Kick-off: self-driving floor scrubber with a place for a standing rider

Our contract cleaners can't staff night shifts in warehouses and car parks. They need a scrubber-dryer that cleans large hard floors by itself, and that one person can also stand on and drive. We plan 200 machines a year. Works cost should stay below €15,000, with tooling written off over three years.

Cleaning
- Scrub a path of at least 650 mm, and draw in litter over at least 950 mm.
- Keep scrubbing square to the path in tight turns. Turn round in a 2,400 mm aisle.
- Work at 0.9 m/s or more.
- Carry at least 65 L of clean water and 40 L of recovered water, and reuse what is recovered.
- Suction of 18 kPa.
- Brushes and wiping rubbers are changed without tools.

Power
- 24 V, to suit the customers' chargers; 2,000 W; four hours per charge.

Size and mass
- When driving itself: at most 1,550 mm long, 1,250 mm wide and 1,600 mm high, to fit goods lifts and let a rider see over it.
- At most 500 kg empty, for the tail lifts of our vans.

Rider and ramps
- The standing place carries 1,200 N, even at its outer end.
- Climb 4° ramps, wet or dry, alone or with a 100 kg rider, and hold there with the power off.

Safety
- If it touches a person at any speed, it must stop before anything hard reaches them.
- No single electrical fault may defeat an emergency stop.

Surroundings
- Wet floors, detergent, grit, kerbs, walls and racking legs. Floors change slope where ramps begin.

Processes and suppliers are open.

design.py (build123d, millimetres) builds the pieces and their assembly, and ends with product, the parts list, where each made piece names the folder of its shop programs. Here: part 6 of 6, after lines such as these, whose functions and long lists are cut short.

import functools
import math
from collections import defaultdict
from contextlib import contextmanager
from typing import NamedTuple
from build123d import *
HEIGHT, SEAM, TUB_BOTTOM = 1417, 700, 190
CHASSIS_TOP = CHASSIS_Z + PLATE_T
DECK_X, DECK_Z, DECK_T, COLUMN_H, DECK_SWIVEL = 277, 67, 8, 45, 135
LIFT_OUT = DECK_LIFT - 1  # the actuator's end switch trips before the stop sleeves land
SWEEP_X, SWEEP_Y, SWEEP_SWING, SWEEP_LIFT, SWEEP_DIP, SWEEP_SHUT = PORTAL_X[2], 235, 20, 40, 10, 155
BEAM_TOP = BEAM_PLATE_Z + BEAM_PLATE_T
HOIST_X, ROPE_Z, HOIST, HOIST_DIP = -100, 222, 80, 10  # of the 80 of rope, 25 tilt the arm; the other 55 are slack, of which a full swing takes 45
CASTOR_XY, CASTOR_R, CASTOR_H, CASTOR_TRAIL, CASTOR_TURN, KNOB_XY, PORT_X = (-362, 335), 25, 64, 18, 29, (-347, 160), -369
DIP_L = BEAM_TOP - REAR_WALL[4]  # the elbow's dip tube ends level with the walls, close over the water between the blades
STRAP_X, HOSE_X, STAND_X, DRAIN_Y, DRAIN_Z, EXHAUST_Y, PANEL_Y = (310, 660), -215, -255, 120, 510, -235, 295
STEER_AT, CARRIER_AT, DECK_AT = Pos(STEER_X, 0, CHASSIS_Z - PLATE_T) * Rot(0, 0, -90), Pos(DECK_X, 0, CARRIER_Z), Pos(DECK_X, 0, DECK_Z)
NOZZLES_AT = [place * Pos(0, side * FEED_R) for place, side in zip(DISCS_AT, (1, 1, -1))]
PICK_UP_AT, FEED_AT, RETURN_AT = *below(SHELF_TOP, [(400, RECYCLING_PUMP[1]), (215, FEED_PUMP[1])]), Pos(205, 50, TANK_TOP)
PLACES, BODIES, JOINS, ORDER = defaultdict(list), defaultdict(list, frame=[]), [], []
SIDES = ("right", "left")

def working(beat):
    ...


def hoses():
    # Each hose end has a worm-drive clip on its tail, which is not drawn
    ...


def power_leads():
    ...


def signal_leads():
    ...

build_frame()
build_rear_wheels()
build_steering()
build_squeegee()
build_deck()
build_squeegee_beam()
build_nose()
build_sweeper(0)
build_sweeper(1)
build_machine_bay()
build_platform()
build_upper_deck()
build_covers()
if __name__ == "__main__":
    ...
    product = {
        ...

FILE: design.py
        # Rails
        #   24 V battery, 83 A rated: battery with its own 150 A fuse, plug, 125 A fuse, isolator, contactor, on 25 mm2; the 160 A charging socket joins after the isolator
        #   24 V live, 13 A: from the contactor's live stud through 10 A fuses to the converter and to the control board
        #     on the board five blade fuses part it: processor 2 A, each pump 4 A (1.9 A drawn), valve, lamps and horn 3 A (1.1 A), stop chain with brakes and coil 5 A (2.5 A)
        #   24 V switched, 80 A: contactor to the cleaning controller, which limits each channel, and through 15 A, 15 A and 40 A fuses to the servo drives
        #   12 V, 10 A: converter to the cooling fan and to the computer, which feeds router, screen, lidars and ultrasonic sensors, and 5 V USB for cameras and inertial unit
        #   5 V, 0.1 A: the control board's 1 A switching regulator, for its processor, the helm sensor, the pedal, the presence pad and the level probes
        # Drivers
        #   traction motor (21 A, 60 A peak), brake and encoder: servo drive 3, three leads down the steering bearing
        #   steering and swivel servos (5 A, 15 A peak), with brakes and encoders: servo drives 2 and 1, one hybrid lead each
        #   disc motors (3 x 13 A, down the swivel bearing), side brushes (2 x 3 A), vacuum (21 A), actuators (2 x 4 A, 2 x 2 A): cleaning controller, one lead each; it keeps their sum under 60 A
        #   pumps (2 x 1.7 A), water valve, lamps, horn, precharge relay, rear brakes (2 x 1 A), contactor coil: the control board's eight switches, one pair each
        #   helm and pedal (two channels each), presence pad, key, horn button, levels: the control board's inputs, all pulled down, so that a broken lead reads as a fault
        # Stops
        #   the two buttons' first contacts feed the contactor's coil and the rear brakes; their second contacts feed the drives' torque-off and enable inputs
        #   brakes and coil freewheel through a 20 V suppressor on the board, so that they drop out quickly
        #   the board reads both channels and the contactor's mirror contact, and closes the contactor only after the precharge
        #   a charging plug opens the torque-off channel, and a second contact that the board reads: the brakes stay on
        #   the safety edge opens the traction drive's forward enable, and on its second contact the board drops the rear brakes; the machine can then back off
        #   the horn sounds before each start, in reverse and at the rider's button; the nose's lower camera stops the machine at a drop or a foot
        #   lidars, cameras and ultrasonic sensors slow it to 0.1 m/s within 300 of an obstacle, from which it stops in 13 of the edge's 16; all three brakes have a hand release
        "cables": hoses() + power_leads() + signal_leads(),
        "order": ORDER,
        "show": [
            {"move": working(1), "seconds": 1.5, "steady": True},
            {"move": {**working(2), "steering": 35, "deck swivel": DECK_SWIVEL, "squeegee swing": -18, "hand wheel": 140}, "seconds": 1.5, "steady": True},
            {"move": {**working(3), "steering": -35, "deck swivel": -DECK_SWIVEL, "squeegee swing": 18, "hand wheel": -140}, "seconds": 2, "steady": True},
            {"move": {"steering": 0, "deck swivel": 0, "squeegee swing": 0, "hand wheel": 0, "deck lift": LIFT_OUT, "squeegee hoist": HOIST, **{f"{side} side lift": SWEEP_LIFT for side in SIDES}}, "seconds": 1.2},
            {"move": {"platform": -90, "lid": 70}, "seconds": 1},
        ],
        "carries": [{"on": ["Clean tank-1"], "newtons": 740}, {"on": ["Recovery tank-1"], "newtons": 490}],
        # The length is the body's: bumper and squeegee add 35. The width is that over the side brushes.
        "spec": {
            "size": [1370, 1100, HEIGHT], "grams": 400000, "volts": 24, "watts": 2000, "run_hours": 4,
            "loads": [{"joint": "platform", "newtons": 1200}, {"in": "Recovery tank-1", "bar": 0.18}],  # the tank's is a vacuum
            "flows": [
                {"of": "water", "bar": 2, "in": (FEED_AT * Pos(0, 0, 5)).position, "out": (DECK_AT * NOZZLES_AT[0] * Pos(0, 0, -10)).position, "bore": 6},
                {"of": "air", "bar": 0.18, "in": [PORT_X, 0, BEAM_TOP - DIP_L + 4], "out": [HOSE_X, EXHAUST_Y, CHASSIS_TOP], "bore": 30},
            ],
        },
    }
